People recovering from a stroke, a spinal injury or long bed rest need to keep legs and arms moving, often before they can move them unaided. Clinics and care homes need a trainer that turns both pairs of limbs in circles while the user stays in a chair or wheelchair. It must move limp limbs, help weak ones and resist strong ones. Feet, lower legs and forearms need holding, because some users cannot control them. Legs are often trained alone, and the knees then need room.

One carer sets it up and rolls it between rooms. Both carer and user must be able to stop it at once. It stands indoors, is wiped down daily and may be splashed from above. Users will stand up on it and pull on it, whatever they are told.

This is a middle-priced product. The maker is a small equipment firm with general metalworking, joining, finishing and assembly, and has local suppliers for plastics, rubber, castings, textiles, electronics and standard parts.

| Need | Target or limit |
|---|---|
| Yearly volume | 300 |
| Length x width | 1,050 x 700 mm at most |
| Height, highest setting | 1,350 mm at most |
| Mass | 55 kg at most |
| Clear width between wheelchair castors | 400 mm |
| Leg torque, lasting / peak | 13 / 20 N m |
| Arm torque, lasting / peak | 8 / 12 N m |
| Speed, legs and arms | up to 90 rpm |
| Limp limb | leg 12 kg, arm 4 kg |
| Misuse | 800 N down on one foot support; 320 N pull toward the user on one hand grip |
| Push on the sides of the leg housing | 250 N, touching nothing that moves |
| Arm height adjustment | 80 mm or more |
| Mains | 230 V, 350 W lasting |
| Protection | IP21 |

**Design reasoning**

**1. Crank lengths that a limp limb allows**

A 12 kg leg on a 120 mm crank asks 12 x 9.81 x 0.12 = 14.1 N m, more than the lasting 13. I take 90 mm, which asks 10.6 N m. The arms get 105 mm: 4 x 9.81 x 0.105 = 4.1 N m of their 8. At 90 rpm the lasting torques mean 122 W and 75 W.

**2. Under the chair, over the lap**

- The heel of a foot shell comes at most 90 + 163 = 253 mm from the leg axis. The axis lies 297 up, which leaves 44 to the floor.
- One 80 x 40 beam joins two foot tubes 756 apart. The front foot is 260 wide over its caps and passes between the castors. The rear one is 632 wide, for stance.
- With a pedal level toward the user, 800 N acts about 15 mm outside the line of the feet: 12 N m, against more than 70 N m from the trainer's weight.
- The column leans 26 degrees toward the user. An upright one on the rear foot would need a boom of 565 mm to the arm axis; the leaning one needs about 200.

**3. Arm height and knee room**

- A 60 mm column slides in a 70 x 2 mast on two PTFE sleeves. They span 239 mm at full height. At an assumed friction of 0.1 they jam only under a load 239 / 0.2 = 1,195 mm off the axis.
- Seven holes 20 apart give 120 mm of travel. About 17 kg moves, so 17 x 9.81 x cos 26 = 150 N, and a 150 N gas spring carries it.
- The arm head turns half a turn on its neck. With the motor's bulge down, as in use, it reaches 170 below the arm axis; parked bulge up, it reaches 94, which gives the knees 76 mm more under it.
- I reject a third position for level arm cranking. The grips would reach more than 240 mm behind the arm axis, where the gas spring's upper bracket begins at about 160 and the column at about 190.
- Both settings use an index plunger whose body screws down on the inner tube and takes out the play.

**4. Two drives that the user can turn back**

One motor for all limbs would tie arms to legs and need a belt that follows the column. A worm gear would not let the user drive the motor. So each pair has its own permanent-magnet disc motor, thin enough for a 112 mm housing.

- Legs: one belt stage of 20:1 from a 30 mm pulley needs a 600 mm wheel, taller than the housing. Two ribbed belts, 30 to 120 and 50 to 250, do it. The 240 W, 1,800 rpm motor gives 1.27 N m: 1.27 x 20 x 0.9 = 23 N m. The motor slides to tension the first belt; a clamped idler tensions the second, since a sprung one would yield when torque reverses.
- Arms: a 10:1 gearhead and a 20 to 60 tooth belt give 0.32 x 30 x 0.85 = 8.1 N m. At 90 rpm the motor turns at 2,700 of its 3,000 rpm.

**5. The path of 800 N**

The sole's middle lies 187.5 from the centre plane.

- Pedal axle: 800 x 111 = 89 N m on the 13.7 mm thread relief is about 350 MPa, and tightening to 120 N m adds about 250. C45 yields near 305 at this size, so the axle is quenched and tempered 42CrMo4, near 750.
- Crank, 14 thick and 30 wide in S235: 800 x 119.5 / 980 = 98 MPa when it points down; when it is level, the same moment twists it, equal to about 110.
- Shaft, 20 mm in C45: 132 N m at the wheel's key seat, about 205 MPa, and 108 N m at the crank's square, about 225 across its corners.
- 6004 bearings, 47 apart: 800 x 223.5 / 47 = 3.8 kN, against about 5 kN static.
- A 6 mm drive plate carries the crank's housing and is welded to beam and mast. It tapers out along the mast, so that its seam has no hard end on the 2 mm wall.

On the arms, 320 N puts 43 N m on the shaft's 10.9 mm square: about 210 MPa square to its flats and 290 across its corners, where C45 yields near 305: too close with the end screw's pull on top, so it must become 42CrMo4 like the axles. The 45 x 6 grip arm in S355 sees 320 x 76 / 270 = 90 MPa, and an estimated 145 where the trough's weld ends.

**6. Holding limbs that cannot hold on**

Sheet-steel shells with foam, straps and swinging calf cuffs hold the legs; lined troughs hold the forearms. Shells and troughs pivot freely; the cuffs swing through 35 degrees. A 4 mm plate leads the foot's load past the strap slots to the pivot.

**7. Resistance, stops and leads**

- Two 5.6 ohm resistors take 26² / 2.8 = 241 W on a fan-cooled sink. I expect 140 W lasting after losses.
- The carer's stop button and the user's hand-held stop are in series. One contact pair drops the motor relay, the other disables both bridges.
- Mains stays in the earthed base. Leads to the head run coiled inside the column, and a stop screw limits the neck to half a turn, so they cannot wind up.
- A sensor allows arm drive only with the bulge down.

**8. Skins that fingers meet**

At 300 a year, injection tools for housings this size do not pay. The covers are vacuum-formed 3 mm ABS in halves. They would yield to a push, so a 4 mm aluminium guard stands 3.5 outside the crank wheel and 0.5 inside the cover; props do the same on the left. The crank holes leave 7 mm round the leg spacers.

**Making**

- Frame, column, rail: S235 tube, sawn, coped, drilled, welded, powder coated. The mast's bore, the neck's journal and the drive plate's threads are kept free of powder.
- Plates, shells, console: laser-cut and bent or rolled. Pieces that hands meet are tumbled first.
- Shafts and pivot axles: turned, milled, ground at bearing seats.
- Bearing housings: turned 6061, bored for both bearings.
- Large belt wheels: laser-cut aluminium blanks, then turned and broached.
- Foam: die-cut; heel pads pressed to get their tread.
- Bought: motors, belts, bearings, gas spring, plungers, supply, display, switches, straps, grips.

**Assembly and service**

1. Weld and coat the frame, column and limb supports.
2. Fit inlet, supply, brake sink, fan and controller.
3. Press the shafts into their housings; bolt these on; fit motor, pulleys and belts.
4. Slide in the column with sleeves and gas spring; fit the wheel guard.
5. Build the arm drive on its carrier and push its neck into the head tube.
6. Fit console, leads, covers, knobs, feet and rollers.
7. Fit cranks, shells and supports; set crank zeros and test both stop channels.

For service each crank comes off by one screw; with the column's knob and the roller forks off too, the leg covers slide out sideways.

**Check against the brief**

| Target | Verdict |
|---|---|
| Volume | Met: no process needs costly tools |
| Length, width | Met when rolled: 868 x 632; at full height, a support swung toward the user makes it about 935 long. Drawn out against the 320 N pull, the front foot would make it 868 + 600 = 1,468, over the limit: the buyer must say whether 1,050 holds in use too |
| Height | Met: 1,162 over the raised console, about 1,210 with a grip straight up, of 1,350 |
| Mass | Nominally 43 kg, but my sum of the pieces is about 49; under 55, to be weighed |
| Castors | Met: 260 of 400 |
| Leg torque | Met by the motor: 23 N m. With it held at its peak, I estimate the bridge's transistors at 147 °C, against a limit of 150, too close for a drive that moves limp legs. So a temperature sensor on the controller's board, between these transistors, not in the model yet, must cut the current back from 11 A to the lasting 7 A at 110 °C; (7 / 11)² leaves 40% of the heat in their resistance. How long 20 N m then holds has to be tested |
| Arm torque | To be tested: 8.1 N m lasting rests on an assumed efficiency of 85%, and 12 N m asks 1.5 times the motor's rating |
| Speed | Met: 90 rpm on both |
| Limp limbs | Met: 10.6 and 4.1 N m |
| 800 N | Axle, crank and crank bearings hold by calculation; the shaft's 225 MPa, of about 305, lacks its end screw's pull, to be worked out; shell, pedal bearing and the plate's weld, to be tested |
| 320 N | The grip arm holds by calculation; the shaft needs the better steel; the other arm parts, to be tested. The stance misses: with the grip at its highest, 320 x 1.18 = 378 N m against about 43 x 9.81 x 0.4 = 169, so the trainer tips toward the user. Before release the front foot, still fixed in the model, must draw out at least 0.6 m further under the chair, clear of the cover posts that cross the beam: 43 x 9.81 x (0.4 + 0.6) = 422 N m, a tenth above the 378. Its slide and lock have to be worked out, since the first post stands only 259 behind the foot. Its weight adds to the 49 kg |
| 250 N push | To be tested |
| Arm height | Met: 120 x cos 26 = 108 mm, over 80 |
| Mains | To be tested: 310 W lasting at an assumed 90% is 344 W; short peaks exceed 350 |
| IP21 | To be tested |
| Daily wiping | To be tested on ABS, straps and foam, which must be closed-cell |
| Stop at once | Open for the user: strapped forearms leave no free hand, so a stop that needs none must be added; how far the cranks run on, to be tested |
| Knee room | Open: with the head parked, the forearm supports still hang about 120 below the arm axis; they must come off, or the knees be shown to clear them |
| Rolling | To be tested: 49 x 9.81 x 0.36 = 173 N m tips it onto its rollers; it needs a handle |
| Price | Not costed, still to be done |

Trade-offs, still open:

- The carer, not the user's pull on a grip, must bring the chair in, and will have to draw the front foot out first, once it can. Users will pull all the same, and until then can tip the trainer.
- The plate's weld should last without end at 13 N m, but I estimate only 2 million turns at a steady 20 N m.
- The column's opening has no boot; a drip roof leads water behind the supply. If the IP test wets the supply, a boot must follow.
- Before the head is turned, the controller must level the arm cranks, the right one toward the user, or a grip can touch the gas spring. Before it is turned back, with the arm drive off, the carer must level them by hand, the same crank toward the user. A catch that enforces this must be added.

design.py (build123d, millimetres) builds the pieces and their assembly, and ends with product, the parts list, where each made piece names the folder of its shop programs. Its other words: bodies: what moves as one, the first standing still; joins: how the copies of a body hold; joints: a tree, each at 0 in the pose drawn; stops: copies that meet at the end of a range; couples: gears, screws, belts and cables; cables: drawn only; order: each copy with the way it comes from, and how far; show: about six seconds of the product at work; carries: the load of its use; yearly: how many are made in a year; spec: the ratings, loads, sizes and flows of such a product; drives: what moves each axis; tools: tool points with their payload. Part 1 of 5:

FILE: design.py
"""Active-passive arm and leg trainer. The user sits at -y; x runs along the crank shafts, to the user's right."""
import functools
import math
from collections import namedtuple
from itertools import accumulate

from build123d import *


# A turned shape: its steps outside and inside as (diameter, length), along Z from start.
Turned = namedtuple("Turned", "start outside inside", defaults=((),))
# A bent sheet seen edge on: it lies left of a path on a plane. A run is a flat's length or a bend's (angle, inner radius).
Strip = namedtuple("Strip", "plane start heading t runs")
# A flanged housing for two bearings, from x = start to end, with its flange from flange_at.
Housing = namedtuple("Housing", "bearing start end d flange_at flange_t flange_d circle screws screw")
Bearing = namedtuple("Bearing", "bore d width ring")
# A free pivot: its bearings and their count, the axle's thread in a crank that thick, its collar, flats and shoulder, the hub's boss, flange, screw circle and counterbores, and the window behind it.
Pivot = namedtuple("Pivot", "bearing count thread crank_t collar flats shoulder boss_d d circle sink window")

# ---------------------------------------------------------------- axes, as (y, z); angles run from +y toward +z
LEG_AXIS, LEG_THROW, LEG_ANGLE = (-36, 297), 90, 180  # the angle is the right crank's
ARM_AXIS, ARM_THROW, ARM_ANGLE = (-232, 883), 105, -77
SHELL_PITCHES, SUPPORT_PITCH, CALF_LEAN = (42, 47), -36, 11  # as they hang; the right shell first
LEAN = 26  # of the column, toward the user
LOWER, RAISE, INDEX_PITCH = 40, 80, 20  # the column's travel
SWIVEL = 180  # the head works bulge down; for leg training alone it is parked bulge up, clear of the knees and with its drive off
PARK_ANGLE = -180  # the controller brings the right crank here before the head is turned, so that the grips pass column and gas spring however they hang
CALF_SWING = 35

# ---------------------------------------------------------------- standard faces
B6004, B6002, B6001, B6202 = Bearing(20, 42, 12, 27), Bearing(15, 32, 9, 20.4), Bearing(12, 28, 8, 17.1), Bearing(15, 35, 11, 21.4)  # ISO 15
B3204 = Bearing(20, 47, 20.6, 29)  # double-row angular contact, 12 kN static
SEAT_OVER, SLIP = 0.01, 0.04  # shafts are k6 and bores M7 at bearings; shafts are this much under size in hubs
SEAT_FLOAT = 0.1  # a housing's seats are this much deeper than their bearings, so that the shaft's collar alone spaces them
CLEAR = {3: 3.4, 4: 4.5, 5: 5.5, 6: 6.6, 8: 9}  # ISO 273
CLINCH_HOLE, NUT_ROOM = {3: 4.2, 4: 5.4, 5: 6.4}, 9.5  # for self-clinching nuts, and round the body of an M5 one
PITCH = {3: 0.5, 4: 0.7, 5: 0.8, 6: 1, 8: 1.25, 10: 1.5, 14: 1.5, 16: 1.5}  # M14 and M16 are fine
KEYS = {12: (4, 2.5, 1.8, 10), 15: (5, 3, 2.3, 12), 20: (6, 3.5, 2.8, 14)}  # DIN 6885 by shaft: width, depth in shaft and hub, length
RIBS, RIB_PITCH, RIB_ANGLE, GROOVE_DEPTH, GROOVE_FLOOR = 5, 2.34, 40, 2.2, 0.5  # ISO 9982 PJ
RIB_H, BELT_BACK, RIM_W = 1.7, 1.6, 15
TOOTH_PITCH, TOOTH_LINE, TOOTH_R, TOOTH_BELT_W = 5, 0.57, 1.5, 9  # HTD 5M
EDGE = 0.5  # lead-in chamfer of turned pieces

# ---------------------------------------------------------------- base frame
FOOT_D, TUBE_WALL, FOOT_Z = 63.5, 2, 50
FRONT_Y, FRONT_L, FRONT_FEET = -423, 252, 99
REAR_Y, REAR_L, REAR_FEET = 333, 624, 286
BEAM_W, BEAM_H, BOX_R, VENT_D = 80, 40, 4, 6
BEAM_TOP = FOOT_Z + BEAM_H / 2
CAP_T, CAP_PLUG = 4, 16
PAD_D, PAD_H, RIVET_NUT_D, RIVET_NUT_RIM = 36, 11, 11, 1
ROLLER_X, ROLLER_D, ROLLER_W, ROLLER_OUT, ROLLER_DROP = 236, 40, 30, 27, 12
FORK_W, FORK_H, FORK_T = 38, 42, 2
GUARD_T, GUARD_GAP, TOP_GUARD_Z, TOP_GUARD_W, SIDE_GUARD_Z = 2, 2, 478, 68, 62
SIDE_GUARD = [(-205, 0), (301, 0), (301, 32, 2), (296, 32, 2), (286, 20, 40), (262, 9, 40), (-200, 9, 4), (-205, 5, 2)]  # y, and the width beside the beam

# ---------------------------------------------------------------- covers
COVER_X, COVER_T, ROOM_FROM = 56, 3, -6  # half the width of both housings; their wall after forming; the forming tool runs on past the seam
# Rows: a point of the seam, the point of the side face's rim that it rises to, and how full the curve between them is.
LEG_ROWS = [
    (-209, -30, -194, -30, 4.2), (-212, 30, -197, 30, 4.2), (-220, 92, -204, 93, 4.2), (-239, 160, -221, 164, 4), (-268, 229, -247, 236, 3.8),
    (-299, 283, -275, 291, 3.4), (-322, 315, -294, 322, 3.1), (-335, 342, -304, 346, 3), (-333, 370, -302, 368, 3), (-314, 405, -288, 395, 3),
    (-278, 447, -258, 431, 3), (-224, 488, -210, 466, 3), (-155, 515, -148, 490, 3), (-82, 521, -80, 497, 3), (-15, 509, -18, 487, 3.2),
    (40, 494, 34, 476, 3.5), (95, 489, 82, 472, 3.5), (145, 491, 115, 470, 3.2), (178, 487, 133, 462, 2.9), (198, 467, 147, 445, 2.6),
    (219, 427, 168, 405, 2.5), (280, 304, 229, 281, 2.5), (339, 180, 288, 157, 2.5), (367, 112, 317, 92, 2.5), (380, 45, 331, 35, 2.5), (382, -30, 333, -30, 2.5),
]
HEM_Z, HEM_RISE = 19, ((-230, 33), (80, 19))  # the open lower edge, which rises toward the front
LEG_DISH, LEG_DISH_DEPTH, LEG_DISH_RIM, LEG_HOLE = (-58, 299, 150, 137), 8, 36, 46  # the floor's centre and half axes first
SLEEVE_ROWS = [(0, 66), (14, 65.5), (28, 65), (42, 63), (53, 57), (61, 48.5), (69, 42.5), (79, 39.5), (88, 38.3), (96, 37.5), (103, 37)]  # x and radius round the rear foot
SLEEVE_WAY, SLEEVE_SHIFT = 155, 0.9  # its flare spreads forward and up
HEAD_ROWS = [
    (-232, 977, -232, 955, 3), (-187, 968, -196, 948, 3), (-150, 937, -164, 924, 3), (-132, 885, -149, 883, 3.3), (-141, 830, -159, 836, 3.2),
    (-172, 778, -187, 790, 3.2), (-219, 738, -229, 755, 3.2), (-266, 718, -271, 737, 3.2), (-306, 713, -304, 733, 3.2), (-333, 723, -319, 740, 3.2),
    (-343, 749, -325, 755, 3.3), (-346, 795, -325, 797, 3.2), (-348, 850, -323, 848, 3), (-342, 903, -315, 894, 3), (-320, 945, -299, 929, 3), (-279, 970, -269, 949, 3),
]
NECK_ROW = 3  # the head's seal begins and ends beside it
LEAD_RING, LEAD_ROW = 2, 5  # the hand stop's lead leaves the left half here, underneath and between the cranks
HEAD_DISH, HEAD_DISH_DEPTH, HEAD_DISH_RIM, HEAD_HOLE = (*ARM_AXIS, 40, 40), 4, 16, 32
BEAM_POSTS = [(-164, 48), (243, 44)]
PLATE_POSTS = [(73, 455), (-257, 314)]
HEAD_POSTS = [(-179, 920), (-192, 815)]
RECESS_D, RECESS_FLOOR_D, RECESS_DEPTH = 15, 9.5, 4
POST_D, POST_X, POST_THREAD = 10, COVER_X - RECESS_DEPTH - COVER_T, 10
COVER_GAP, SEAM_GAP = 3, 0.5  # round what moves through a cover, and between its halves
SEAL_W, SEAL_T, SEAL_WEB, SEAL_SLOPE = 12, 1.2, 0.7, 0.25  # a T strip: its web is squeezed in the seam, and its bar laps both halves from inside
FRONT_SEAL, REAR_SEAL, HEAD_SEAL = (105, 830), (985, 1400), (45, 740)  # from and to, along the seams
PIN_OPENING, VENT_L, VENT_W, VENT_PITCH, VENT_STEP = 26, 22, 4, 8, 29  # in the left leg cover; short slots in columns, with ribs between them
AIR_IN_AT, AIR_IN_VENTS, FAN_VENTS = (172, 205), (9, 9, 9, 9), (7, 9, 7)  # slots in each column; only the bare drive plate lies behind the inlet
DISH_X = COVER_X - LEG_DISH_DEPTH - COVER_T - 0.5  # the frame backs both leg dishes up to here
WHEEL_GUARD_T, WHEEL_GUARD_EAR, WHEEL_GUARD_HOLES = 4, 10, (6, 62, 82)  # holes: count, diameter, circle's radius
GUARD_POST_D, GUARD_POSTS = 12, [(-110, 442), (-222, 240), (-30, 140), (104, 270), (8, 448)]  # round the crank wheel
PROP_D, COVER_PROPS, LONG_PROPS = 16, [(-125, 213), (-67, 160), (42, 205)], [(2, 88), (128, 92)]  # along the motor belt: behind the left dish, and behind the flat below it

# ---------------------------------------------------------------- column: heights run along it from the rear foot's axis, offsets toward the user
MAST_D, MAST_TOP = 70, 446
COLUMN_D, COLUMN_WALL, COLUMN_FROM = 60, 2.5, 130
GUIDE_L, BUSH_L, BUSH_RIM, BUSH_TIGHT = 40, 25, 3, 0.1
BUSH_PLAY = 0.4  # round the neck's turned journal; the knobs clamp the play out
GUIDE_SEAT, GUIDE_PLAY, GUIDE_SLIT = 0.2, 0.8, 3  # each guide is slit, so that it beds on its own raw tube, and has its play on the other
DOG_THREAD, DOG_D, DOG_L, DOG_BOSS_D, DOG_BOSS_L = 10, 7, 5, 20, 12  # ISO 4028 set screws and their bosses
STOP_AT, STOP_SLOT, STOP_HEAD = COLUMN_FROM + GUIDE_L / 2, 10.4, 10
STOP_NUT_D, STOP_NUT_RIM_D, STOP_NUT_RIM, STOP_NUT_L = 9, 12, 1, 12
MAST_PIN_AT, CABLE_HOLE_AT, BUSHING_D = 330, 66, 24  # the knob clamps between the two guides
SLEEVE_DOG_AT = MAST_TOP - GUIDE_L / 2
COLUMN_VENTS, COLUMN_VENT_D = (582, 602), 8
GAS_OFFSET, GAS_D, GAS_L, GAS_ROD, GAS_STROKE = 76, 28, 270, 10, 150
CUP_AT, CUP_D, CUP_L, CUP_DEPTH, WEB_T = 677, 35, 16, 13, 4
EYE_D, EYE_W, EYE_L, EYE_BALL, EYE_BALL_W = 24, 9, 36, 15.9, 12  # rod ends ISO 12240-4 K, M8, at both ends of the gas spring
LUG_AT, LUG_D, LUG_SPIGOT = 330, 20, 14
BOSS_D, BOSS_L, BOSS_SPIGOT, DOG_SPIGOT = 23, 19, 19, 14
CLAMP_THREAD, CLAMP_L, CLAMP_NOSE, CLAMP_LOOSE = 16, 29, (13, 5), 360  # the knob screws the pin's body down on the inner tube, and frees it in a turn
PIN_D, PIN_L, PIN_PULL, PIN_HOLE, PIN_COLLAR = 8, 34, 10, 8.3, 6
KNOB_D, KNOB_H, KNOB_NECK, KNOB_LOBES, KNOB_CAP = 47, 17, 6, 7, 21
RAIL_W, RAIL_H, RAIL_Z, RAIL_FROM, RAIL_TO, RAIL_HOLE = 60, 30, 800, -67, 138, 25
RAIL_TOP = RAIL_Z + RAIL_H
RAIL_WALL = 3  # column and saddles bear on its flats
SADDLE_X, SADDLE_T, SADDLE_FROM, SADDLE_TO = 14, 4, -55, 0  # their welds end well short of the bush seats
SHELF_W, SHELF_L, SHELF_T, SHELF_Y = 104, 54, 6, 79
SHELF_SCREWS, SHELF_SCREWS_Y = (86, 32), 76
HEAD_TUBE_D, HEAD_TUBE_WALL, HEAD_TUBE_FROM, HEAD_TUBE_TO, HEAD_PIN_Y = 76, 3, -126, 42, -44
BUSH_SEAT_D, BUSH_SEAT_L = 71, BUSH_L + 1
NECK_FROM, NECK_STOP_Y, NECK_SLOT, NECK_FLANGE_D = -160, -10, 8, 72
NECK_D, NECK_BORE, JOURNAL_D, JOURNAL_FROM = 62, 55, 60, -131  # the journal is turned from the tube and left bare
TONGUE_W, TONGUE_L, HEAD_SENSOR_L, HEAD_SENSOR_NUT = 8, 3, 36, (8, 13, 4)  # a sensor in the console sees the neck's one tongue only with the bulge down

# ---------------------------------------------------------------- leg drive
PLATE_X, PLATE_T = -23, 6
PLATE_FACE = PLATE_X + PLATE_T
PLATE_FRONT = [(-192, BEAM_TOP), (-236, 205, 40), (-280, 316, 16), (-228, 396, 20), (-118, 456, 20), (20, 462, 60), (58, TOP_GUARD_Z), (82, TOP_GUARD_Z)]
RUNOUT_AT, RUNOUT_TIP, RUNOUT_TAPER = MAST_TOP - 15, 4, 15  # the plate tapers out along the mast, so that its seam has no hard end on the thin wall
BAY_TOP, BAY_OFFSET, BAY_R = MAST_TOP + 10, 72, 15  # a round bay parts that run-out from the cover post's ear
PLATE_WINDOWS = [  # they save weight, and let the air across
    [(-240, 300, 10), (-212, 288, 10), (-112, 288, 12), (-112, 362, 12), (-226, 362, 10)], [(-208, 388, 4), (-104, 388, 8), (-112, 426, 10), (-138, 426, 10)],
    [(-96, 90, 10), (-10, 90, 10), (-10, 120, 10), (-42, 120, 10), (-50, 140, 10), (-96, 140, 10)],
]
COUNTER_AXIS, MOTOR_AXIS, IDLER_AXIS = (-141, 137), (66, 133), (-162, 198)
MOTOR_PULLEY, COUNTER_WHEEL, COUNTER_PULLEY, CRANK_WHEEL, IDLER_D = 30, 120, 50, 250, 36
PULLEY_X, LEG_RING_L, RING_L = 42, 5, 4  # the outer face of the left pulleys; rings space each pulley from its bearing
WHEEL_X = PULLEY_X - LEG_RING_L  # the outer face of the right ones, which lie behind the wheel guard
LEG_HUB = Housing(B6004, -PULLEY_X, WHEEL_X - RIM_W - LEG_RING_L, 52, PLATE_FACE, 10, 80, 66, 4, 6)
COUNTER_HUB = Housing(B6001, RIM_W + RING_L - PULLEY_X, WHEEL_X - RIM_W - RING_L, 36, PLATE_FACE, 10, 64, 50, 3, 6)
PILOT_PLAY = 0.3
SPOKES, SPOKE_W, WHEEL_HUB_R, WHEEL_RIM = 5, 18, 28, 13
LIGHTENING = (6, 24, 36)  # holes in the counter wheel: count, diameter, circle's radius
MOTOR_D, MOTOR_L, MOTOR_PILOT, MOTOR_CIRCLE, MOTOR_SLIDE, MOTOR_SHAFT = 120, 44, 32, 84, 8, 12
ENCODER_D, ENCODER_L = 56, 11
IDLER_POST_D, IDLER_FLATS, IDLER_FLATS_L, IDLER_LAND = 22, 19, 12, 2
IDLER_WAY, IDLER_SLIDE = -25, (-13, 25)  # its slot lets the belt out by 5 and takes up 25
IDLER_BOLT_L, IDLER_BOLT_HEAD, IDLER_BOLT_NECK = 20, (24, 2), 4  # the flat head passes under the counter wheel
INDEX_R, SENSOR_L, SENSOR_GAP, MAGNET_D, MAGNET_H = 62, 50, 2, 6, 3

# ---------------------------------------------------------------- arm drive
CARRIER_X, CARRIER_T = 20, 6
CARRIER_REAR = NECK_FROM - CARRIER_T
CARRIER_OUTLINE = [(CARRIER_REAR, 935, 12), (-255, 940, 30), (-290, 890, 40), (-309, 778, 24), (-262, 755, 24), (-181, 798, 20), (CARRIER_REAR, 840)]
GUSSET_AT, GUSSET_T, GUSSET_W, GUSSET_L = 19, 4, 46, 36  # above and below the neck's axis
ARM_HUB = Housing(B6002, -44, 26, 40, CARRIER_X - 6, 6, 62, 51, 3, 5)
ARM_BELT_WAY, ARM_CENTRES, ARM_MOTOR_SLIDE = 66, 94.6, 4  # from the motor to the crank; the centres are those of a belt of 400
GEARHEAD_D, GEARHEAD_L, GEARHEAD_CIRCLE, GEARHEAD_PILOT, GEARHEAD_RATIO = 52, 31, 40, 22, 10
ARM_MOTOR_D, ARM_MOTOR_L = 120, 27  # a disc armature; its encoder is the leg motor's size
ARM_WHEEL_TEETH, ARM_PINION_TEETH, TOOTHED_X, TOOTHED_W = 60, 20, 44, 14
ARM_INDEX_R, ARM_INDEX_ANGLE = 40, 150

# ---------------------------------------------------------------- cranks and pivots
CRANK_HUB_D, CRANK_ROOT, LEG_CRANK_END, ARM_CRANK_END = 38, 32, 30, 24
LEG_CRANK_X, LEG_CRANK_HUB, LEG_SQUARE, LEG_BOLT = 75, 22, 16, 8
ARM_CRANK_X, ARM_CRANK_HUB, ARM_SQUARE, ARM_BOLT = 84, 18, 11, 6
SQUARE_PLAY = 0.1  # the shafts' milled squares are this much under the cranks' broached ones; the end screws clamp the cranks on their spacers
LEG_SPACER_D, ARM_SPACER_D = 32, 20
POCKET_W, POCKET_DEPTH, POCKET_R, SQUARE_WASHER_T = 17, 6, 2.5, 3
PEDAL_PIVOT = Pivot(B3204, 1, 16, 14, 28, 24, 26, 54, 76, 64, 5, 40)  # for a user who stands up on one pedal, 800 N; tightened to 120 N m
ARM_PIVOT = Pivot(B6202, 2, 14, 10, 22, 19, 20, 40, 62, 50, 4, 29)  # tightened to 70 N m
RELIEF_DEPTH, RELIEF_L, RELIEF_R = 1.15, 3.4, 1  # DIN 76; it lies within the lock washer
PIVOT_GAP, PIVOT_L = 12.5, 23.5  # the gap leaves 9 for a spanner
PIVOT_FLANGE, PIVOT_SINK_D = 12, 9.2
CLIPS_471 = {12: (11.5, 1, 1.8, 1.3), 15: (14.3, 1, 2.2, 1.3), 20: (19, 1.2, 2.6, 1.5)}  # DIN 471 by shaft: groove, thickness, width at the back, and the shaft beyond it

# ---------------------------------------------------------------- foot shell: x as in the product, y toward the toes and z upward from the pivot
PEDAL_T, PEDAL_R, PEDAL_FROM, PEDAL_CORNER = 4, 40, -33, 4  # a plate that leads the foot's load past the slots to the pivot
TOE_PLATE_T, TOE_PLATE_INSET, TOE_PLATE_HOLE = 5, 2, 14  # it stiffens the sole and balances heel and cuff, so that the empty shell hangs open
SHELL_X, SHELL_W, SHELL_T, SOLE_T, FOAM_T = LEG_CRANK_X + PIVOT_GAP + PIVOT_L + PEDAL_T, 145, 3, 2.5, 3
SOLE_Z, RIM_Z, WALL_Z, WALL_FRONT, WALL_CORNER = -56, -11, 79, 14, 18
HEEL_Y, TOE_Y, TOE_RISE = -80, 76, 34
HEEL_PAD_T, TREAD_FROM, TREAD_PITCH, TREAD_GROOVES, TREAD_W, TREAD_DEPTH = 4.5, -134, 10, 15, 4, 1
HEEL_RIM = [(-9, 79), (0, 78), (9, 72), (18, 57), (30, 37), (45, 16), (62, 0), (82, -9), (105, -11), (130, -11), (160, -11), (189, -11)]  # height by angle round the heel
SLOT_Z, SLOT_W, FORE_SLOT, INSTEP_SLOT = -35, 4, (-32, 44), (-79, -39)
STRAP_T, STRAP_W, FORE_STRAP_Y, FORE_STRAP_W, FORE_STRAP_H, INSTEP_H = 2, 38, 18, 50, 52, 24
STRAP_RIVETS, RIVET_D = 40, 4  # the toe strap's rivets lie that far from the middle
CALF_HINGE, CALF_T, CALF_W, CALF_STOP_R, CALF_BUSH_D, CALF_WASHER, CALF_BUSH_RIM = (-68, 56), 4, 28, 28, 10, 1, 1.5
CALF_HOLE, CALF_SLOT, CALF_FLOAT = 10.4, 11, 0.7  # laser-cut and masked; the slot also takes up the error in the two bushes' spacing
CALF_X = SHELL_X - CALF_WASHER - CALF_T
CUFF_AT, CUFF_H, CUFF_R, CUFF_ANGLE, CUFF_BACK, CUFF_EAR, CUFF_T, CUFF_CORNER = 88, 76, 62, 24, 30, 36, 2, 28
CUFF_SLOT_AT, CUFF_LOOP = 5, 92

# ---------------------------------------------------------------- forearm support, in the same way
CRADLE_X, CRADLE_T, TROUGH_T = ARM_CRANK_X + PIVOT_GAP + PIVOT_L, 6, 2  # the hand bends the cradle's arm across its thickness at every turn
TROUGH_R, TROUGH_BEND_Z, TROUGH_FLOOR, TROUGH_ANGLE, TROUGH_LIP = 48, -15, 28, 68, 31
TROUGH_TOP, TROUGH_FROM, TROUGH_TO, TROUGH_CORNER = 37, -92, 46, 22
CRADLE_TOP, CRADLE_FROM, CRADLE_FOOT = 34, -46, 8
ARM_SLOT_AT, ARM_STRAP_Y = 12, -22  # the slot lies that many degrees up the outer bend
GRIP_AT, GRIP_D, GRIP_L, GRIP_RIM, GRIP_ROD, GRIP_LUG = (120, -32), 35, 138, 50, 20, 20

# ---------------------------------------------------------------- console, as (y, z)
CONSOLE_W, CASE_T, CONSOLE_FRONT, CONSOLE_BACK, CONSOLE_Z = 210, 1.5, 47, 109, RAIL_TOP + SHELF_T
SIDE_T, BACK_T = 2, 2  # the edges of sides and back lie open to the hand; at this gauge they are stiff enough to be tumbled
CASE_X = CONSOLE_W / 2 - SIDE_T
PANEL_TOP, PANEL_FLANGE, PANEL_SCREWS = 932, 22, [(60, 852), (60, 915)]
SCREEN_TILT, HOOD_RISE, HOOD_BEND_R, HOOD_FACE, HOOD_R, HOOD_LAP = 19, 8, 40, 133, 14.5, 18
BACK_SLOPE, BACK_STEP, BACK_SCREW_X, FLOOR_LIP, FLOOR_T = 108, 66, 70, 28, 3
WINDOW_W, WINDOW_H, WINDOW_AT = 152, 94, 65
DISPLAY_W, DISPLAY_H, DISPLAY_T, DISPLAY_STUDS = 188, 106, 7, (176, 76)
ROCKER_AT, ROCKER_CUT = (93, 885), (22, 30)
STOP_BUTTON_AT, STOP_BUTTON_HOLE = (87, 873), 22.3  # IEC 60947-5-1
HAND_STOP_AT, HAND_STOP_SIZE, HAND_STOP_MAGNET, GROMMET_HOLE = (10, RAIL_Z + RAIL_H / 2), (40, 70, 24), (20, 5), 10  # the patient's stop switch is parked on the rail's left face
LEAD_D, LEAD_R, LEAD_PITCH, LEAD_TURNS, LEAD_TAIL = 4, 13, 4.1, 25.5, 9  # 2.1 m of coiled lead, which draws out to 0.8 m; the lap is 0.5 m away

# ---------------------------------------------------------------- electrics in the base
SUPPLY_AT, SUPPLY_SIZE, SUPPLY_SCREWS = (205, 85), (130, 86, 43), (100, 60)  # its middle as height and offset
BOARD_AT, BOARD_SIZE, BOARD_T, BOARD_SCREWS, BOARD_LIFT = (-161, 325), (140, 110), 1.6, (130, 100), 8
POWER_PLUGS = {"resistor": -44, "arm motor": -14, "leg motor": 20, "supply": 51}  # along the board's lower edge
SIGNAL_PLUGS = {"console": -46, "leg encoder": -24, "arm sensors": -5, "leg index": 13, "stop": 32, "fan": 51}  # along its upper edge
ROOF_FROM, ROOF_TO, ROOF_OFFSET, ROOF_BEND, ROOF_L, ROOF_W = 92, 283, 37.5, 60, 76, 47  # sheds what drips from mast and gas spring, behind the supply
SINK_L, SINK_BASE, FINS, FIN_T, FIN_H, FIN_PITCH = 140, 5, 17, 1, 23, 3.6  # 0.3 K/W with the fan's 8 l/s: 80 C at 140 W in air of 38 C
RESISTOR_SIZE, RESISTOR_SCREWS, RESISTOR_FOOT, RESISTOR_ASIDE = (100, 30, 7), 92, 2, 4.5 * FIN_PITCH  # its screws end between the fins
THERMAL_AT, THERMAL_D, THERMAL_H = (-60, 2.5 * FIN_PITCH), 16, 7  # on the sink
INLET_AT, INLET_FACE, INLET_CUT, INLET_DEPTH, INLET_BRACKET = (116, 78), 52, (27, 48), 30, (47, 68)  # height and offset, on the left side
INLET_T, INLET_WINDOW, INLET_TABS, TAB_L = 2, (33, 54), (-12, 0, 12), 8  # earth, neutral and live; their receptacles stand free beyond the plate
EARTH_AT, TAG_WAYS, TAG_L, TAG_T = (166, 104), (0, 35), 16, 0.8
HARNESS_Z, HARNESS_Y, HARNESS_UNDER, HARNESS_OFFSET, HARNESS_LOW = 425, -80, 247, 137, 88  # over the controller, down behind it, under the crank hub, down before the supply, and under the inlet
COIL_FROM, COIL_R, COIL_PITCH, COIL_TURNS, COIL_TAIL = 440, 19, 40, 5, 45  # the leads are coiled in the column, for its travel
POWER_Z, POWER_ROWS, INDEX_LEAD_AT = 228, 3.5, (-58, 400)  # the power leads run under the crank hub in two rows
CLIP_HOLE, CLIP_WINDOW = 5, (16, 29)
FAN_AT, FAN_W, FAN_T, FAN_BORE, FAN_SCREWS, FAN_THREAD = (402, 137), 80, 20, 76, (71.5, 71.5), 8  # it draws air in at both ends of the sink, and blows it straight out through the left cover
LANES = {"supply": -12, "fan": -12, "stop": -7, "leg motor": -5.8, "arm sensors": -2.7, "arm motor": 2.1, "leg index": 2.1, "console": 6.9, "leg encoder": 11.3}  # the x of cables that run side by side


# ---------------------------------------------------------------- helpers
LOW = (Align.CENTER, Align.CENTER, Align.MIN)
HIGH = (Align.CENTER, Align.CENTER, Align.MAX)


def polar(r, angle, about=(0, 0)):
    return about[0] + r * math.cos(math.radians(angle)), about[1] + r * math.sin(math.radians(angle))


def circle_of(count, r, first=0, about=(0, 0)):
    return [polar(r, first + 360 * k / count, about) for k in range(count)]


def corners_of(size, about=(0, 0)):
    return [(about[0] + i * size[0] / 2, about[1] + k * size[1] / 2) for i in (-1, 1) for k in (-1, 1)]


def heading_of(a, b):
    return math.degrees(math.atan2(b[1] - a[1], b[0] - a[0]))


def chord(d, off):
    """Half the chord of a circle, that far off its centre."""
    return math.sqrt(d * d / 4 - off * off)


def on_column(height, offset=0):
    """The (y, z) of a point at that height along the column and that far before it."""
    return polar(offset, 180 + LEAN, polar(height, 90 + LEAN, (REAR_Y, FOOT_Z)))


def stations(strip):
    """Point and heading at the start of each run, and at the strip's end."""
    out = [(strip.start, strip.heading)]
    for run in strip.runs:
        at, heading = out[-1]
        if isinstance(run, tuple):
            angle, r = run[0], run[1] + strip.t if run[0] > 0 else -run[1]
            out.append((polar(r, heading + angle - 90, polar(r, heading + 90, at)), heading + angle))
        else:
            out.append((polar(run, heading, at), heading))
    return out


def strip_edges(strip, offset):
    marks = [(polar(offset, heading + 90, at), heading) for at, heading in stations(strip)]
    return [Edge.make_tangent_arc(a, polar(1, heading), b) if isinstance(run, tuple) else Edge.make_line(a, b) for run, (a, heading), (b, _) in zip(strip.runs, marks, marks[1:])]


def section_of(strip, at=0):
    """The strip's section, on its plane moved by at."""
    under, over = strip_edges(strip, 0), strip_edges(strip, strip.t)
    ends = [Edge.make_line(under[0] @ 0, over[0] @ 0), Edge.make_line(under[-1] @ 1, over[-1] @ 1)]
    return strip.plane.offset(at) * Face(Wire(under + over + ends))


def outline(corners, plane=Plane.XY):
    """A face through corners (u, v), or (u, v, radius) where they are rounded."""
    with BuildSketch() as sketch:
        Polygon(*[c[:2] for c in corners], align=None)
        for c in corners:
            if len(c) > 2:
                fillet(sketch.vertices().sort_by_distance(c[:2])[0], c[2])
    return plane * sketch.face()


def band(corners, plane):
    """The section of a closed strap whose outer face runs through the corners."""
    with BuildSketch() as sketch:
        add(outline(corners))
        offset(amount=-STRAP_T, mode=Mode.SUBTRACT)
    return plane * sketch.face()


def contour(start, steps, way):
    """Points (radius, z) along turned steps. Corners that stand proud are chamfered; way is 1 outside and -1 inside."""
    points, ends = [], list(accumulate((length for _, length in steps), initial=start))
    for k, (d, length) in enumerate(steps):
        near = [steps[j][0] if 0 <= j < len(steps) else d - way * 10 for j in (k - 1, k + 1)]
        first, last = (EDGE * (d > 0 and way * (d - other) > 3 * EDGE and length > 2 * EDGE) for other in near)
        points += [(d / 2 - way * first, ends[k])] * bool(first) + [(d / 2, ends[k] + first), (d / 2, ends[k + 1] - last)] + [(d / 2 - way * last, ends[k + 1])] * bool(last)
    return points


def turned(shape):
    """The half section that is revolved about Z."""
    inside = shape.inside or [(0, sum(length for _, length in shape.outside))]
    return outline(contour(shape.start, shape.outside, 1) + contour(shape.start, inside, -1)[::-1], Plane.XZ)


def tap_drill(d):
    return round(d - PITCH[d] + 0.01, 1)


def drilled(d, depth):
    """A blind hole along -Z from z = 0 that ends in the drill's point."""
    return Solid.revolve(outline([(0, 0), (d / 2, 0), (d / 2, -depth), (0, -depth - 0.3 * d)], Plane.XZ), 360, Axis.Z)


def blind_thread(d, depth):
    """A tapped hole along -Z from z = 0, with the drilled room and point below its thread."""
    r, deep = tap_drill(d) / 2, depth + 3 * PITCH[d]
    return Solid.revolve(outline([(0, 0), (d / 2, 0), (d / 2, -depth), (r, -depth), (r, -deep), (0, -deep - 0.6 * r)], Plane.XZ), 360, Axis.Z)


def along_belt(wheels):
    """The closed path round wheels (centre, radius), taken anticlockwise; a negative radius presses from outside."""
    spans = []
    for (a, ra), (b, rb) in zip(wheels, wheels[1:] + wheels[:1]):
        way = heading_of(a, b) - math.degrees(math.asin((rb - ra) / math.dist(a, b)))
        spans.append((polar(ra, way - 90, a), polar(rb, way - 90, b), way))
    return [edge for (a, b, way), (c, _, _) in zip(spans, spans[1:] + spans[:1]) for edge in (Edge.make_line(a, b), Edge.make_tangent_arc(b, polar(1, way), c))]


def mirrored(part, plane=Plane.YZ):
    with BuildPart() as other:
        add(mirror(part, plane, mode=Mode.PRIVATE))
    return other.part


def knots(seam, closed):
    return [0, *accumulate((b - a).length for a, b in zip(seam, seam[1:] + seam[:1] * bool(closed)))]


def smooth(net, closed, wall=0):
    """A solid lofted through rings of points, from the seam up to a flat top. With wall: the room inside it."""
    def curve(ring):
        return Edge.make_spline(ring, periodic=bool(closed), parameters=knots(seam, closed))

    seam = net[0]
    if wall:
        middle, inner = sum(net[0], Vector()) / len(net[0]), []
        for k, ring in enumerate(net):
            spline, below, above = curve(ring), net[max(k - 1, 0)], net[min(k + 1, len(net) - 1)]
            normals = [spline.derivative_at(spline.param_at_point(p), 1).cross((p - a).normalized() + (b - p).normalized() if a != p != b else b - a).normalized() for p, a, b in zip(ring, below, above)]
            inner.append([p + n * math.copysign(wall, n.dot(middle - p)) for p, n in zip(ring, normals)])
        top = net[-1][0].Z - wall if closed != "tube" else net[-1][0].Z + 1
        net = [[p + (p - q) * ((p.Z - ROOM_FROM) / (q.Z - p.Z)) for p, q in zip(*inner[:2])], *inner[:-1], [Vector(p.X, p.Y, top) for p in inner[-1]]]
    return Solid.make_loft([Wire([curve(ring)] + ([] if closed else [Edge.make_line(ring[-1], ring[0])])) for ring in net])


def cover_net(rows):
    """Rings from the seam to the side face: a quarter superellipse between each row's two points, with draft."""
    def quarter(angle, n):
        c, s = polar(1, angle)
        size = (c**n + s**n) ** (1 / n)
        return 1 - c / size + 0.18 * s / size, s / size

    def point(row, angle):
        (inward, rise), (all_in, all_up) = quarter(angle, row[4]), quarter(76, row[4])
        return Vector(row[0] + (row[2] - row[0]) * inward / all_in, row[1] + (row[3] - row[1]) * inward / all_in, COVER_X * rise / all_up)

    return [[point(row, angle) for row in rows] for angle in (0, 9, 18, 26, 33, 40, 47, 54, 61, 68, 76)]


def dish(floor, depth, rim, wall=0):
    """The hollow round a crank, or with wall the bulge that it makes inside. Its rim blends into the floor and into the side face."""
    def ring(t):
        wave = math.pi * min(t, 1)
        rise, slope = 0.15 * t + 0.425 * (1 - math.cos(wave)), 0.15 + 0.425 * math.pi * math.sin(wave)
        more, x = polar(wall, math.degrees(math.atan2(depth * slope, rim)) - 90, (rim * t, COVER_X - depth + depth * rise))
        return Wire(Edge.make_ellipse(a + more, b + more, Plane((y, z, x), x_dir=(1, 0, 0), z_dir=(0, 0, 1))))

    y, z, a, b = floor
    return Solid.make_loft([ring(k / 6) for k in range(8)])


def sleeve_net():
    least = SLEEVE_ROWS[-1][1]
    return [[Vector(*p, x) for p in circle_of(12, r, SLEEVE_WAY, polar(SLEEVE_SHIFT * (r - least), SLEEVE_WAY, (REAR_Y, FOOT_Z)))] for x, r in SLEEVE_ROWS]


def recess(at, wall=0):
    slope = (RECESS_D - RECESS_FLOOR_D) / 2 / RECESS_DEPTH
    r = RECESS_FLOOR_D / 2 + wall * (math.hypot(1, slope) - slope)
    return Solid.make_cone(r, r + slope * 12, 12, Plane((*at, COVER_X - RECESS_DEPTH - wall)))


@functools.cache
def leg_body(wall=0):
    """The right half of the leg housing as one solid; with wall, the room in it. X, Y, Z are the product's y, z, x."""
    body = smooth(cover_net(LEG_ROWS), False, wall).fuse(smooth(sleeve_net(), "tube", wall))
    return body.cut(dish(LEG_DISH, LEG_DISH_DEPTH, LEG_DISH_RIM, wall)).cut(*[recess(at, wall) for at in BEAM_POSTS + PLATE_POSTS])


@functools.cache
def head_body(wall=0):
    """The right half of the arm head, likewise."""
    return smooth(cover_net(HEAD_ROWS), True, wall).cut(dish(HEAD_DISH, HEAD_DISH_DEPTH, HEAD_DISH_RIM, wall)).cut(*[recess(at, wall) for at in HEAD_POSTS])


# ---------------------------------------------------------------- base frame; X, Y, Z are the product's y, z, x
def foot_tube(length, feet, forks=0):
    with BuildPart() as tube:
        with BuildSketch():
            Circle(FOOT_D / 2)
            Circle(FOOT_D / 2 - TUBE_WALL, mode=Mode.SUBTRACT)
        extrude(amount=length / 2, both=True)
        with BuildSketch(Plane.XZ):  # for the rivet nuts of the levelling feet
            with Locations((0, -feet), (0, feet)):
                Circle(RIVET_NUT_D / 2)
        extrude(amount=FOOT_D, mode=Mode.SUBTRACT)
        if forks:  # and those of the roller forks
            with BuildSketch(Plane.YZ):
                with Locations((0, -forks), (0, forks)):
                    Circle(RIVET_NUT_D / 2)
            extrude(amount=FOOT_D, mode=Mode.SUBTRACT)
    return tube.part


def make_front_foot():
    return foot_tube(FRONT_L, FRONT_FEET)


def make_rear_foot():
    return foot_tube(REAR_L, REAR_FEET, ROLLER_X)


BEAM_ENDS = [y + way * chord(FOOT_D, BEAM_H / 2 - TUBE_WALL) for y, way in ((FRONT_Y, 1), (REAR_Y, -1))]


def make_beam():
    with BuildPart() as beam:
        with BuildSketch(Plane.YZ.offset(BEAM_ENDS[0])):
            RectangleRounded(BEAM_H, BEAM_W, BOX_R)
            RectangleRounded(BEAM_H - 2 * TUBE_WALL, BEAM_W - 2 * TUBE_WALL, BOX_R - TUBE_WALL, mode=Mode.SUBTRACT)
        extrude(amount=BEAM_ENDS[1] - BEAM_ENDS[0])
        with BuildSketch():
            with Locations((FRONT_Y, 0), (REAR_Y, 0)):  # coped to both feet
                Circle(FOOT_D / 2)
            with Locations([(y, z - FOOT_Z) for y, z in BEAM_POSTS]):
                Circle(POST_D / 2 + 0.1)
        extrude(amount=BEAM_W, both=True, mode=Mode.SUBTRACT)
        with BuildSketch(Plane.XZ):  # vent and drain
            Circle(VENT_D / 2)
        extrude(amount=BEAM_H, mode=Mode.SUBTRACT)
    return beam.part


PLATE_EDGE = chord(MAST_D, PLATE_FACE)  # the offset at which the plate meets the mast
PLATE_HEEL = (BEAM_TOP - FOOT_Z + PLATE_EDGE * math.sin(math.radians(LEAN))) / math.cos(math.radians(LEAN))
RUNOUT_ROOT = RUNOUT_AT - (BAY_OFFSET - PLATE_EDGE - RUNOUT_TIP) / math.tan(math.radians(RUNOUT_TAPER))
PLATE_REAR = [
    on_column(PLATE_HEEL, PLATE_EDGE), on_column(RUNOUT_AT, PLATE_EDGE), on_column(RUNOUT_AT, PLATE_EDGE + RUNOUT_TIP),
    (*on_column(RUNOUT_ROOT, BAY_OFFSET), BAY_R), (*on_column(BAY_TOP, BAY_OFFSET), BAY_R), on_column(BAY_TOP, MAST_D / 2 + 4),
]
MOTOR_SCREWS = circle_of(4, MOTOR_CIRCLE / 2, 45, MOTOR_AXIS)
SUPPLY_HOLES = [on_column(*at) for at in corners_of(SUPPLY_SCREWS, SUPPLY_AT)]
LEG_SENSOR_AT = polar(INDEX_R, 90, LEG_AXIS)
FAN_HOLES = [on_column(*at) for at in corners_of(FAN_SCREWS, FAN_AT)]
CABLE_CLIPS = [  # each with the way its cables run
    ((HARNESS_Y, 388), 90), ((HARNESS_Y, 345), 90), ((15, HARNESS_UNDER), 0), *[((y, POWER_Z), 0) for y in (-151, -70, -15)],
]


def flange_screws(hub, axis=(0, 0)):
    return circle_of(hub.screws, hub.circle / 2, 90, axis)


PLATE_TAPS = {
    3: corners_of(BOARD_SCREWS, BOARD_AT),
    4: [EARTH_AT],
    6: flange_screws(LEG_HUB, LEG_AXIS) + flange_screws(COUNTER_HUB, COUNTER_AXIS) + [LEG_SENSOR_AT],
}


def make_drive_plate():
    with BuildPart() as plate:
        with BuildSketch():
            add(outline(PLATE_REAR + PLATE_FRONT[::-1]))
            add([outline(window) for window in PLATE_WINDOWS], mode=Mode.SUBTRACT)
            with Locations(on_column(*FAN_AT)):
                Circle(FAN_BORE / 2, mode=Mode.SUBTRACT)
            with Locations(on_column(LUG_AT, GAS_OFFSET)):
                Circle(LUG_SPIGOT / 2, mode=Mode.SUBTRACT)
            with Locations(GUARD_POSTS + COVER_PROPS + LONG_PROPS):
                Circle(CLEAR[5] / 2, mode=Mode.SUBTRACT)
            with Locations(on_column(*INLET_AT)):
                RectangleRounded(*INLET_WINDOW, 3, 90 + LEAN, mode=Mode.SUBTRACT)
            with Locations(INDEX_LEAD_AT):
                Circle(BUSHING_D / 2, mode=Mode.SUBTRACT)
            with Locations([at for at, _ in CABLE_CLIPS]):
                Circle(CLIP_HOLE / 2, mode=Mode.SUBTRACT)
            for hub, axis in ((LEG_HUB, LEG_AXIS), (COUNTER_HUB, COUNTER_AXIS)):
                with Locations(axis):
                    Circle((hub.d + PILOT_PLAY) / 2, mode=Mode.SUBTRACT)
            with Locations(MOTOR_AXIS):  # the motor slides to tension the first belt
                SlotCenterToCenter(MOTOR_SLIDE, MOTOR_PILOT + PILOT_PLAY, mode=Mode.SUBTRACT)
            with Locations(MOTOR_SCREWS):
                SlotCenterToCenter(MOTOR_SLIDE, CLEAR[6], mode=Mode.SUBTRACT)
            with Locations(polar(sum(IDLER_SLIDE) / 2, IDLER_WAY, IDLER_AXIS)):  # and the idler to tension the second; the bolt's square neck asks for 2 more at each end
                SlotCenterToCenter(IDLER_SLIDE[1] - IDLER_SLIDE[0] + 4, CLEAR[8], IDLER_WAY, mode=Mode.SUBTRACT)
            with Locations(PLATE_POSTS):
                Circle(POST_D / 2 + 0.1, mode=Mode.SUBTRACT)
            with Locations(SUPPLY_HOLES + FAN_HOLES):
                Circle(CLEAR[4] / 2, mode=Mode.SUBTRACT)
            for d, places in PLATE_TAPS.items():
                with Locations(places):
                    Circle(d / 2, mode=Mode.SUBTRACT)
        extrude(amount=PLATE_T)
    return plate.part


def make_side_guard():  # shuts the gap between beam and cover
    with BuildPart() as guard:
        extrude(outline(SIDE_GUARD), GUARD_T, dir=(0, 0, 1))
    return guard.part


def make_top_guard():  # lies under the cover's opening
    """X runs along the product's y, from the column's axis."""
    slant = 1 / math.cos(math.radians(LEAN))
    with BuildPart() as guard:
        with BuildSketch():
            with Locations((-MAST_D / 4, 0)):
                RectangleRounded(GAS_OFFSET + GAS_D, TOP_GUARD_W, 6, align=(Align.MAX, Align.CENTER))
            for offset, d in ((0, MAST_D), (GAS_OFFSET, GAS_D)):
                with Locations((-offset * slant, 0)):
                    SlotOverall((d + 2 * GUARD_GAP) * slant + 1, d + 2 * GUARD_GAP, mode=Mode.SUBTRACT)
        extrude(amount=GUARD_T)
    return guard.part


ROOF = Strip(Plane.YZ, on_column(ROOF_FROM, ROOF_OFFSET), 90 + LEAN, GUARD_T, [ROOF_TO - ROOF_FROM, (ROOF_BEND, GUARD_T), ROOF_L])


def make_drip_roof():
    with BuildPart() as roof:
        extrude(section_of(ROOF), ROOF_W, dir=(1, 0, 0))
    return roof.part


COVER_POST = Turned(-POST_X, [(POST_D, 2 * POST_X)])


def make_cover_post():
    with BuildPart() as post:
        revolve(turned(COVER_POST), Axis.Z)
        with Locations(Plane.XY.offset(POST_X), Plane.YX.offset(POST_X)):
            add(blind_thread(4, POST_THREAD), mode=Mode.SUBTRACT)
    return post.part


GUARD_X = DISH_X - WHEEL_GUARD_T
GUARD_POST = Turned(0, [(GUARD_POST_D, GUARD_X - PLATE_FACE)])
COVER_PROP, LONG_PROP = (Turned(0, [(PROP_D, x + PLATE_X)], [(5, x + PLATE_X)]) for x in (DISH_X, DISH_X + LEG_DISH_DEPTH))
GUARD_SINK_D, GUARD_THREAD = 11.4, 12  # for ISO 10642 M5


def wheel_guard_blank():
    count, d, r = WHEEL_GUARD_HOLES
    with BuildPart() as blank:
        with BuildSketch():
            add(Face(Wire(along_belt([(at, WHEEL_GUARD_EAR) for at in GUARD_POSTS]))))
            with Locations(LEG_AXIS):
                Circle(LEG_HOLE / 2, mode=Mode.SUBTRACT)
                with PolarLocations(r, count, 15):
                    Circle(d / 2, mode=Mode.SUBTRACT)
        extrude(amount=WHEEL_GUARD_T)
    return blank.part


def make_wheel_guard():  # takes a push of 250 N on the right dish past the crank wheel to the drive plate
    with BuildPart() as guard:
        add(wheel_guard_blank())
        with Locations([(*at, WHEEL_GUARD_T) for at in GUARD_POSTS]):
            CounterSinkHole(CLEAR[5] / 2, GUARD_SINK_D / 2, counter_sink_angle=90)
    return guard.part


def make_guard_post():
    with BuildPart() as post:
        revolve(turned(GUARD_POST), Axis.Z)
        with Locations(Plane.XY.offset(GUARD_X - PLATE_FACE), Plane.YX):
            add(blind_thread(5, GUARD_THREAD), mode=Mode.SUBTRACT)
    return post.part


def make_cover_prop():  # keeps the left dish off the counter wheel; tapped M5 through
    return plain(COVER_PROP)


def make_long_prop():  # keeps the left cover off the motor's pulley; tapped M5 through
    return plain(LONG_PROP)


SINK_H = SINK_BASE + FIN_H
RESISTOR_HOLES = corners_of((RESISTOR_SCREWS, 2 * RESISTOR_ASIDE))
SINK_TAPS, SINK_THREAD = [*RESISTOR_HOLES, THERMAL_AT], SINK_BASE + 2


def make_heat_sink():
    """X runs up the column. It stands on its fins, so that the drive plate shuts their channels; the fan's screws pass through its two legs."""
    with BuildPart() as sink:
        with BuildSketch(Plane.YZ):
            Rectangle(FAN_W, SINK_H, align=(Align.CENTER, Align.MIN))
            with GridLocations(FIN_PITCH, 0, FINS + 1, 1):
                Rectangle(FIN_PITCH - FIN_T, FIN_H, align=(Align.CENTER, Align.MIN), mode=Mode.SUBTRACT)
        extrude(amount=SINK_L / 2, both=True)
        with Locations([(*at, SINK_H) for at in corners_of(FAN_SCREWS)]):
            Hole(CLEAR[4] / 2)
        with Locations([(*at, SINK_H) for at in SINK_TAPS]):
            Cylinder(3 / 2, SINK_THREAD, align=HIGH, mode=Mode.SUBTRACT)
    return sink.part


FORK_DEPTH = ROLLER_OUT + 10
FORK = Strip(Plane.XY, (-FORK_W / 2, FORK_DEPTH), -90, FORK_T, [FORK_DEPTH - 2 * FORK_T, (90, FORK_T), FORK_W - 4 * FORK_T, (90, FORK_T), FORK_DEPTH - 2 * FORK_T])


def make_roller_fork():
    with BuildPart() as fork:
        extrude(section_of(FORK), FORK_H / 2, dir=(0, 0, 1), both=True)
        fillet(fork.edges().filter_by(Axis.X).group_by(Axis.Y)[-1], 8)
        with BuildSketch(Plane.YZ):
            with Locations((ROLLER_OUT, -ROLLER_DROP)):
                Circle(CLEAR[6] / 2)
        extrude(amount=FORK_W, both=True, mode=Mode.SUBTRACT)
        with BuildSketch(Plane.XZ):
            Circle(CLEAR[8] / 2)
        extrude(amount=-FORK_T, mode=Mode.SUBTRACT)
    return fork.part

ROLLER_SPAN = FORK_W - 2 * FORK_T
ROLLER = Turned(-ROLLER_SPAN / 2 + 0.5, [(16, 1.5), (ROLLER_D, ROLLER_W), (16, 1.5)], [(10.2, ROLLER_SPAN - 1)])
ROLLER_AXLE = Turned(-ROLLER_SPAN / 2, [(10, ROLLER_SPAN)], [(6, ROLLER_SPAN)])


def plain(shape):
    with BuildPart() as part:
        revolve(turned(shape), Axis.Z)
    return part.part


def make_roller():
    return plain(ROLLER)


def make_roller_axle():  # tapped M6 through
    return plain(ROLLER_AXLE)


# ---------------------------------------------------------------- covers; X, Y, Z are the product's y, z, x
def across_column(height, offset=0):
    """A plane square to the column, for a cover: its X runs toward the user and its Y is the cover's Z."""
    return Plane((*on_column(height, offset), 0), x_dir=(*polar(1, 180 + LEAN), 0), z_dir=(*polar(1, 90 + LEAN), 0))


COLUMN_OPENING = [((0, 0), COLUMN_D / 2 + COVER_GAP), ((GAS_OFFSET, 0), GAS_D / 2 + COVER_GAP + 1)]


@functools.cache
def make_leg_cover_right():
    with BuildPart() as cover:
        add(leg_body())
        add(leg_body(COVER_T), mode=Mode.SUBTRACT)
        split(bisect_by=Plane.XY.offset(SEAM_GAP / 2))
        split(bisect_by=Plane.ZX.offset(HEM_Z))
        with BuildSketch():
            Polygon((HEM_RISE[0][0], HEM_Z - 5), (HEM_RISE[1][0], HEM_Z - 5), HEM_RISE[1], HEM_RISE[0], align=None)
            with Locations(LEG_AXIS):
                Circle(LEG_HOLE / 2)
            with Locations(BEAM_POSTS + PLATE_POSTS):
                Circle(CLEAR[4] / 2)
        extrude(amount=COVER_X + 1, both=True, mode=Mode.SUBTRACT)
        with Locations((LEG_ROWS[1][0], BEAM_TOP + 1, 0)):  # over the beam
            Box(50, 2 * BEAM_H, BEAM_W + 2, align=(Align.CENTER, Align.MAX, Align.CENTER), mode=Mode.SUBTRACT)
        extrude(across_column(MAST_TOP) * Face(Wire(along_belt(COLUMN_OPENING))), 120, dir=across_column(0).z_dir, mode=Mode.SUBTRACT)
    return cover.part


def grille(at, counts):
    """Its columns, each as the lowest slot's middle and the count of slots."""
    return [((at[0] + (k - (len(counts) - 1) / 2) * VENT_STEP, at[1] - (count - 1) / 2 * VENT_PITCH), count) for k, count in enumerate(counts)]


AIR_IN, AIR_OUT = grille(AIR_IN_AT, AIR_IN_VENTS), grille(on_column(*FAN_AT), FAN_VENTS)


def make_leg_cover_left():
    with BuildPart() as cover:
        add(mirrored(make_leg_cover_right(), Plane.XY))
        with BuildSketch():  # for the column's knob, the mains inlet and the air
            with Locations(on_column(MAST_PIN_AT)):
                Circle(PIN_OPENING / 2)
            with Locations(on_column(*INLET_AT)):
                RectangleRounded(*INLET_WINDOW, 3.5, 90 + LEAN)
            with Locations([(y, z + k * VENT_PITCH) for (y, z), count in AIR_IN + AIR_OUT for k in range(count)]):
                SlotOverall(VENT_L, VENT_W)
        extrude(amount=-COVER_X - 1, mode=Mode.SUBTRACT)
    return cover.part


NECK_OPENING = NECK_D / 2 + COVER_GAP / 2


@functools.cache
def make_head_cover_right():
    with BuildPart() as cover:
        add(head_body())
        add(head_body(COVER_T), mode=Mode.SUBTRACT)
        split(bisect_by=Plane.XY.offset(SEAM_GAP / 2))
        with BuildSketch():
            with Locations(ARM_AXIS):
                Circle(HEAD_HOLE / 2)
            with Locations(HEAD_POSTS):
                Circle(CLEAR[4] / 2)
        extrude(amount=COVER_X + 1, mode=Mode.SUBTRACT)
        with BuildSketch(Plane.YZ.offset(CARRIER_REAR)):
            with Locations((ARM_AXIS[1], 0)):
                Circle(NECK_OPENING)
        extrude(amount=50, mode=Mode.SUBTRACT)
    return cover.part


def lead_hole():
    """On the outside of the left half, with Z outward."""
    net = [[Vector(p.X, p.Y, -p.Z) for p in ring] for ring in cover_net(HEAD_ROWS)]
    along, up = net[LEAD_RING][LEAD_ROW + 1] - net[LEAD_RING][LEAD_ROW - 1], net[LEAD_RING + 1][LEAD_ROW] - net[LEAD_RING - 1][LEAD_ROW]
    return Plane(net[LEAD_RING][LEAD_ROW], x_dir=along, z_dir=along.cross(up))


def make_head_cover_left():
    with BuildPart() as cover:
        add(mirrored(make_head_cover_right(), Plane.XY))
        with Locations(lead_hole()):
            Cylinder(GROMMET_HOLE / 2, 4 * COVER_T, mode=Mode.SUBTRACT)
    return cover.part


# ---------------------------------------------------------------- column; Z runs along it and Y to the rear
def level(z):
    """The horizontal plane at that height above the floor, as the column sees it."""
    return Plane((0, 0, (z - FOOT_Z) / math.cos(math.radians(LEAN))), z_dir=(0, *polar(1, 90 - LEAN)))


def make_mast():
    with BuildPart() as mast:
        with BuildSketch():
            Circle(MAST_D / 2)
            Circle(MAST_D / 2 - TUBE_WALL, mode=Mode.SUBTRACT)
        extrude(amount=MAST_TOP)
        split(bisect_by=level(BEAM_TOP))
        with BuildSketch(Plane.YZ):  # coped to the rear foot
            Circle(FOOT_D / 2)
        extrude(amount=MAST_D, both=True, mode=Mode.SUBTRACT)
        with BuildSketch(Plane.YZ):  # the stop screw's head runs here
            with Locations((0, STOP_AT + (RAISE - LOWER) / 2)):
                SlotOverall(RAISE + LOWER + STOP_HEAD, STOP_SLOT, rotation=90)
        extrude(amount=MAST_D, mode=Mode.SUBTRACT)
        with Locations(Plane.XZ.offset(MAST_D / 2) * Pos(0, CABLE_HOLE_AT)):
            Hole(BUSHING_D / 2, MAST_D / 4)
        with Locations(Plane.ZY.offset(MAST_D / 2) * Pos(MAST_PIN_AT, 0)):
            Hole(BOSS_SPIGOT / 2, MAST_D / 4)
        with Locations(Plane.YZ.offset(MAST_D / 2) * Pos(0, SLEEVE_DOG_AT)):
            Hole(DOG_SPIGOT / 2, MAST_D / 4)
    return mast.part


INDEX_HOLES = range(MAST_PIN_AT - RAISE, MAST_PIN_AT + LOWER + 1, INDEX_PITCH)


def make_column():
    with BuildPart() as column:
        with BuildSketch(Plane.XY.offset(COLUMN_FROM)):
            Circle(COLUMN_D / 2)
            Circle(COLUMN_D / 2 - COLUMN_WALL, mode=Mode.SUBTRACT)
        extrude(amount=RAIL_Z)
        split(bisect_by=level(RAIL_Z), keep=Keep.BOTTOM)
        with Locations([Plane.ZY.offset(COLUMN_D / 2) * Pos(z, 0) for z in INDEX_HOLES]):
            Hole(PIN_HOLE / 2, COLUMN_D / 4)
        with Locations([Plane.XZ.offset(COLUMN_D / 2) * Pos(0, z) for z in COLUMN_VENTS]):
            Hole(COLUMN_VENT_D / 2, COLUMN_D / 4)
        with Locations(Plane.YZ.offset(COLUMN_D / 2) * Pos(0, STOP_AT)):  # for the stop screw's rivet nut
            Hole(STOP_NUT_D / 2, COLUMN_D / 4)
    return column.part


MAST_BORE, HEAD_TUBE_BORE = MAST_D - 2 * TUBE_WALL, HEAD_TUBE_D - 2 * HEAD_TUBE_WALL
MAST_SLEEVE = Turned(-GUIDE_L, [(MAST_BORE - GUIDE_SEAT, GUIDE_L), (MAST_D, BUSH_RIM)], [(COLUMN_D + GUIDE_PLAY, GUIDE_L + BUSH_RIM)])
COLUMN_SLIDER = Turned(0, [(MAST_BORE - GUIDE_PLAY, GUIDE_L)], [(COLUMN_D + GUIDE_SEAT, GUIDE_L)])
NECK_BUSH = Turned(-BUSH_L, [(BUSH_SEAT_D + BUSH_TIGHT, BUSH_L), (HEAD_TUBE_D, BUSH_RIM)], [(JOURNAL_D + BUSH_PLAY, BUSH_L + BUSH_RIM)])
PIN_BOSS = Turned(-TUBE_WALL, [(BOSS_SPIGOT - 0.2, TUBE_WALL), (BOSS_D, BOSS_L)], [(CLAMP_THREAD, TUBE_WALL + BOSS_L)])
DOG_BOSS = Turned(-TUBE_WALL, [(DOG_SPIGOT - 0.2, TUBE_WALL), (DOG_BOSS_D, DOG_BOSS_L)], [(DOG_THREAD, TUBE_WALL + DOG_BOSS_L)])
SPRING_CUP = Turned(0, [(CUP_D, CUP_L)], [(GAS_D + 0.5, CUP_DEPTH), (CLEAR[8], CUP_L - CUP_DEPTH)])
LUG_L = -PLATE_FACE - EYE_BALL_W / 2
SPRING_LUG = Turned(-PLATE_T, [(LUG_SPIGOT - 0.2, PLATE_T), (LUG_D, LUG_L)], [(8, PLATE_T + LUG_L)])


def slit():
    """Along a guide's -X side."""
    return Solid.make_box(MAST_D, GUIDE_SLIT, 4 * GUIDE_L, Plane((-MAST_D, -GUIDE_SLIT / 2, -2 * GUIDE_L)))


def make_mast_sleeve():
    with BuildPart() as sleeve:
        revolve(turned(MAST_SLEEVE), Axis.Z)
        with Locations(Plane.YZ.offset(MAST_D / 2) * Pos(0, SLEEVE_DOG_AT - MAST_TOP)):  # a set screw's dog keeps it in
            Hole(DOG_D / 2 + 0.3, MAST_D / 4)
        add(slit(), mode=Mode.SUBTRACT)
    return sleeve.part


def make_dog_boss():  # tapped through
    return plain(DOG_BOSS)


def make_column_slider():
    with BuildPart() as slider:
        revolve(turned(COLUMN_SLIDER), Axis.Z)
        with Locations(Plane.YZ.offset(MAST_D / 2) * Pos(0, GUIDE_L / 2)):
            Hole(STOP_NUT_RIM_D / 2 + 0.1, MAST_D / 4)
        add(slit(), mode=Mode.SUBTRACT)
    return slider.part


def make_neck_bush():  # head cover and console panel keep the two from creeping out
    return plain(NECK_BUSH)


def make_pin_boss():  # tapped through
    return plain(PIN_BOSS)


def make_spring_cup():  # caps the gas spring's cylinder, under the upper rod end
    return plain(SPRING_CUP)


EYE_AT, WEB_EDGE = CUP_AT + CUP_L + EYE_L, chord(COLUMN_D, EYE_BALL_W / 2)


def make_cup_web():
    """X is the offset from the column, and Y the height above the upper rod end."""
    with BuildPart() as web:
        with BuildSketch():
            add(outline([(WEB_EDGE, -EYE_D), (GAS_OFFSET + EYE_D / 2, -EYE_D / 2, 10), (GAS_OFFSET + EYE_D / 2, EYE_D / 2, 10), (WEB_EDGE, EYE_D)]))
            with Locations((GAS_OFFSET, 0)):
                Circle(CLEAR[8] / 2, mode=Mode.SUBTRACT)
        extrude(amount=WEB_T)
    return web.part


def make_spring_lug():  # stands on the drive plate; tapped through
    return plain(SPRING_LUG)


INLET_LEG = INLET_FACE + PLATE_X - 2 * INLET_T
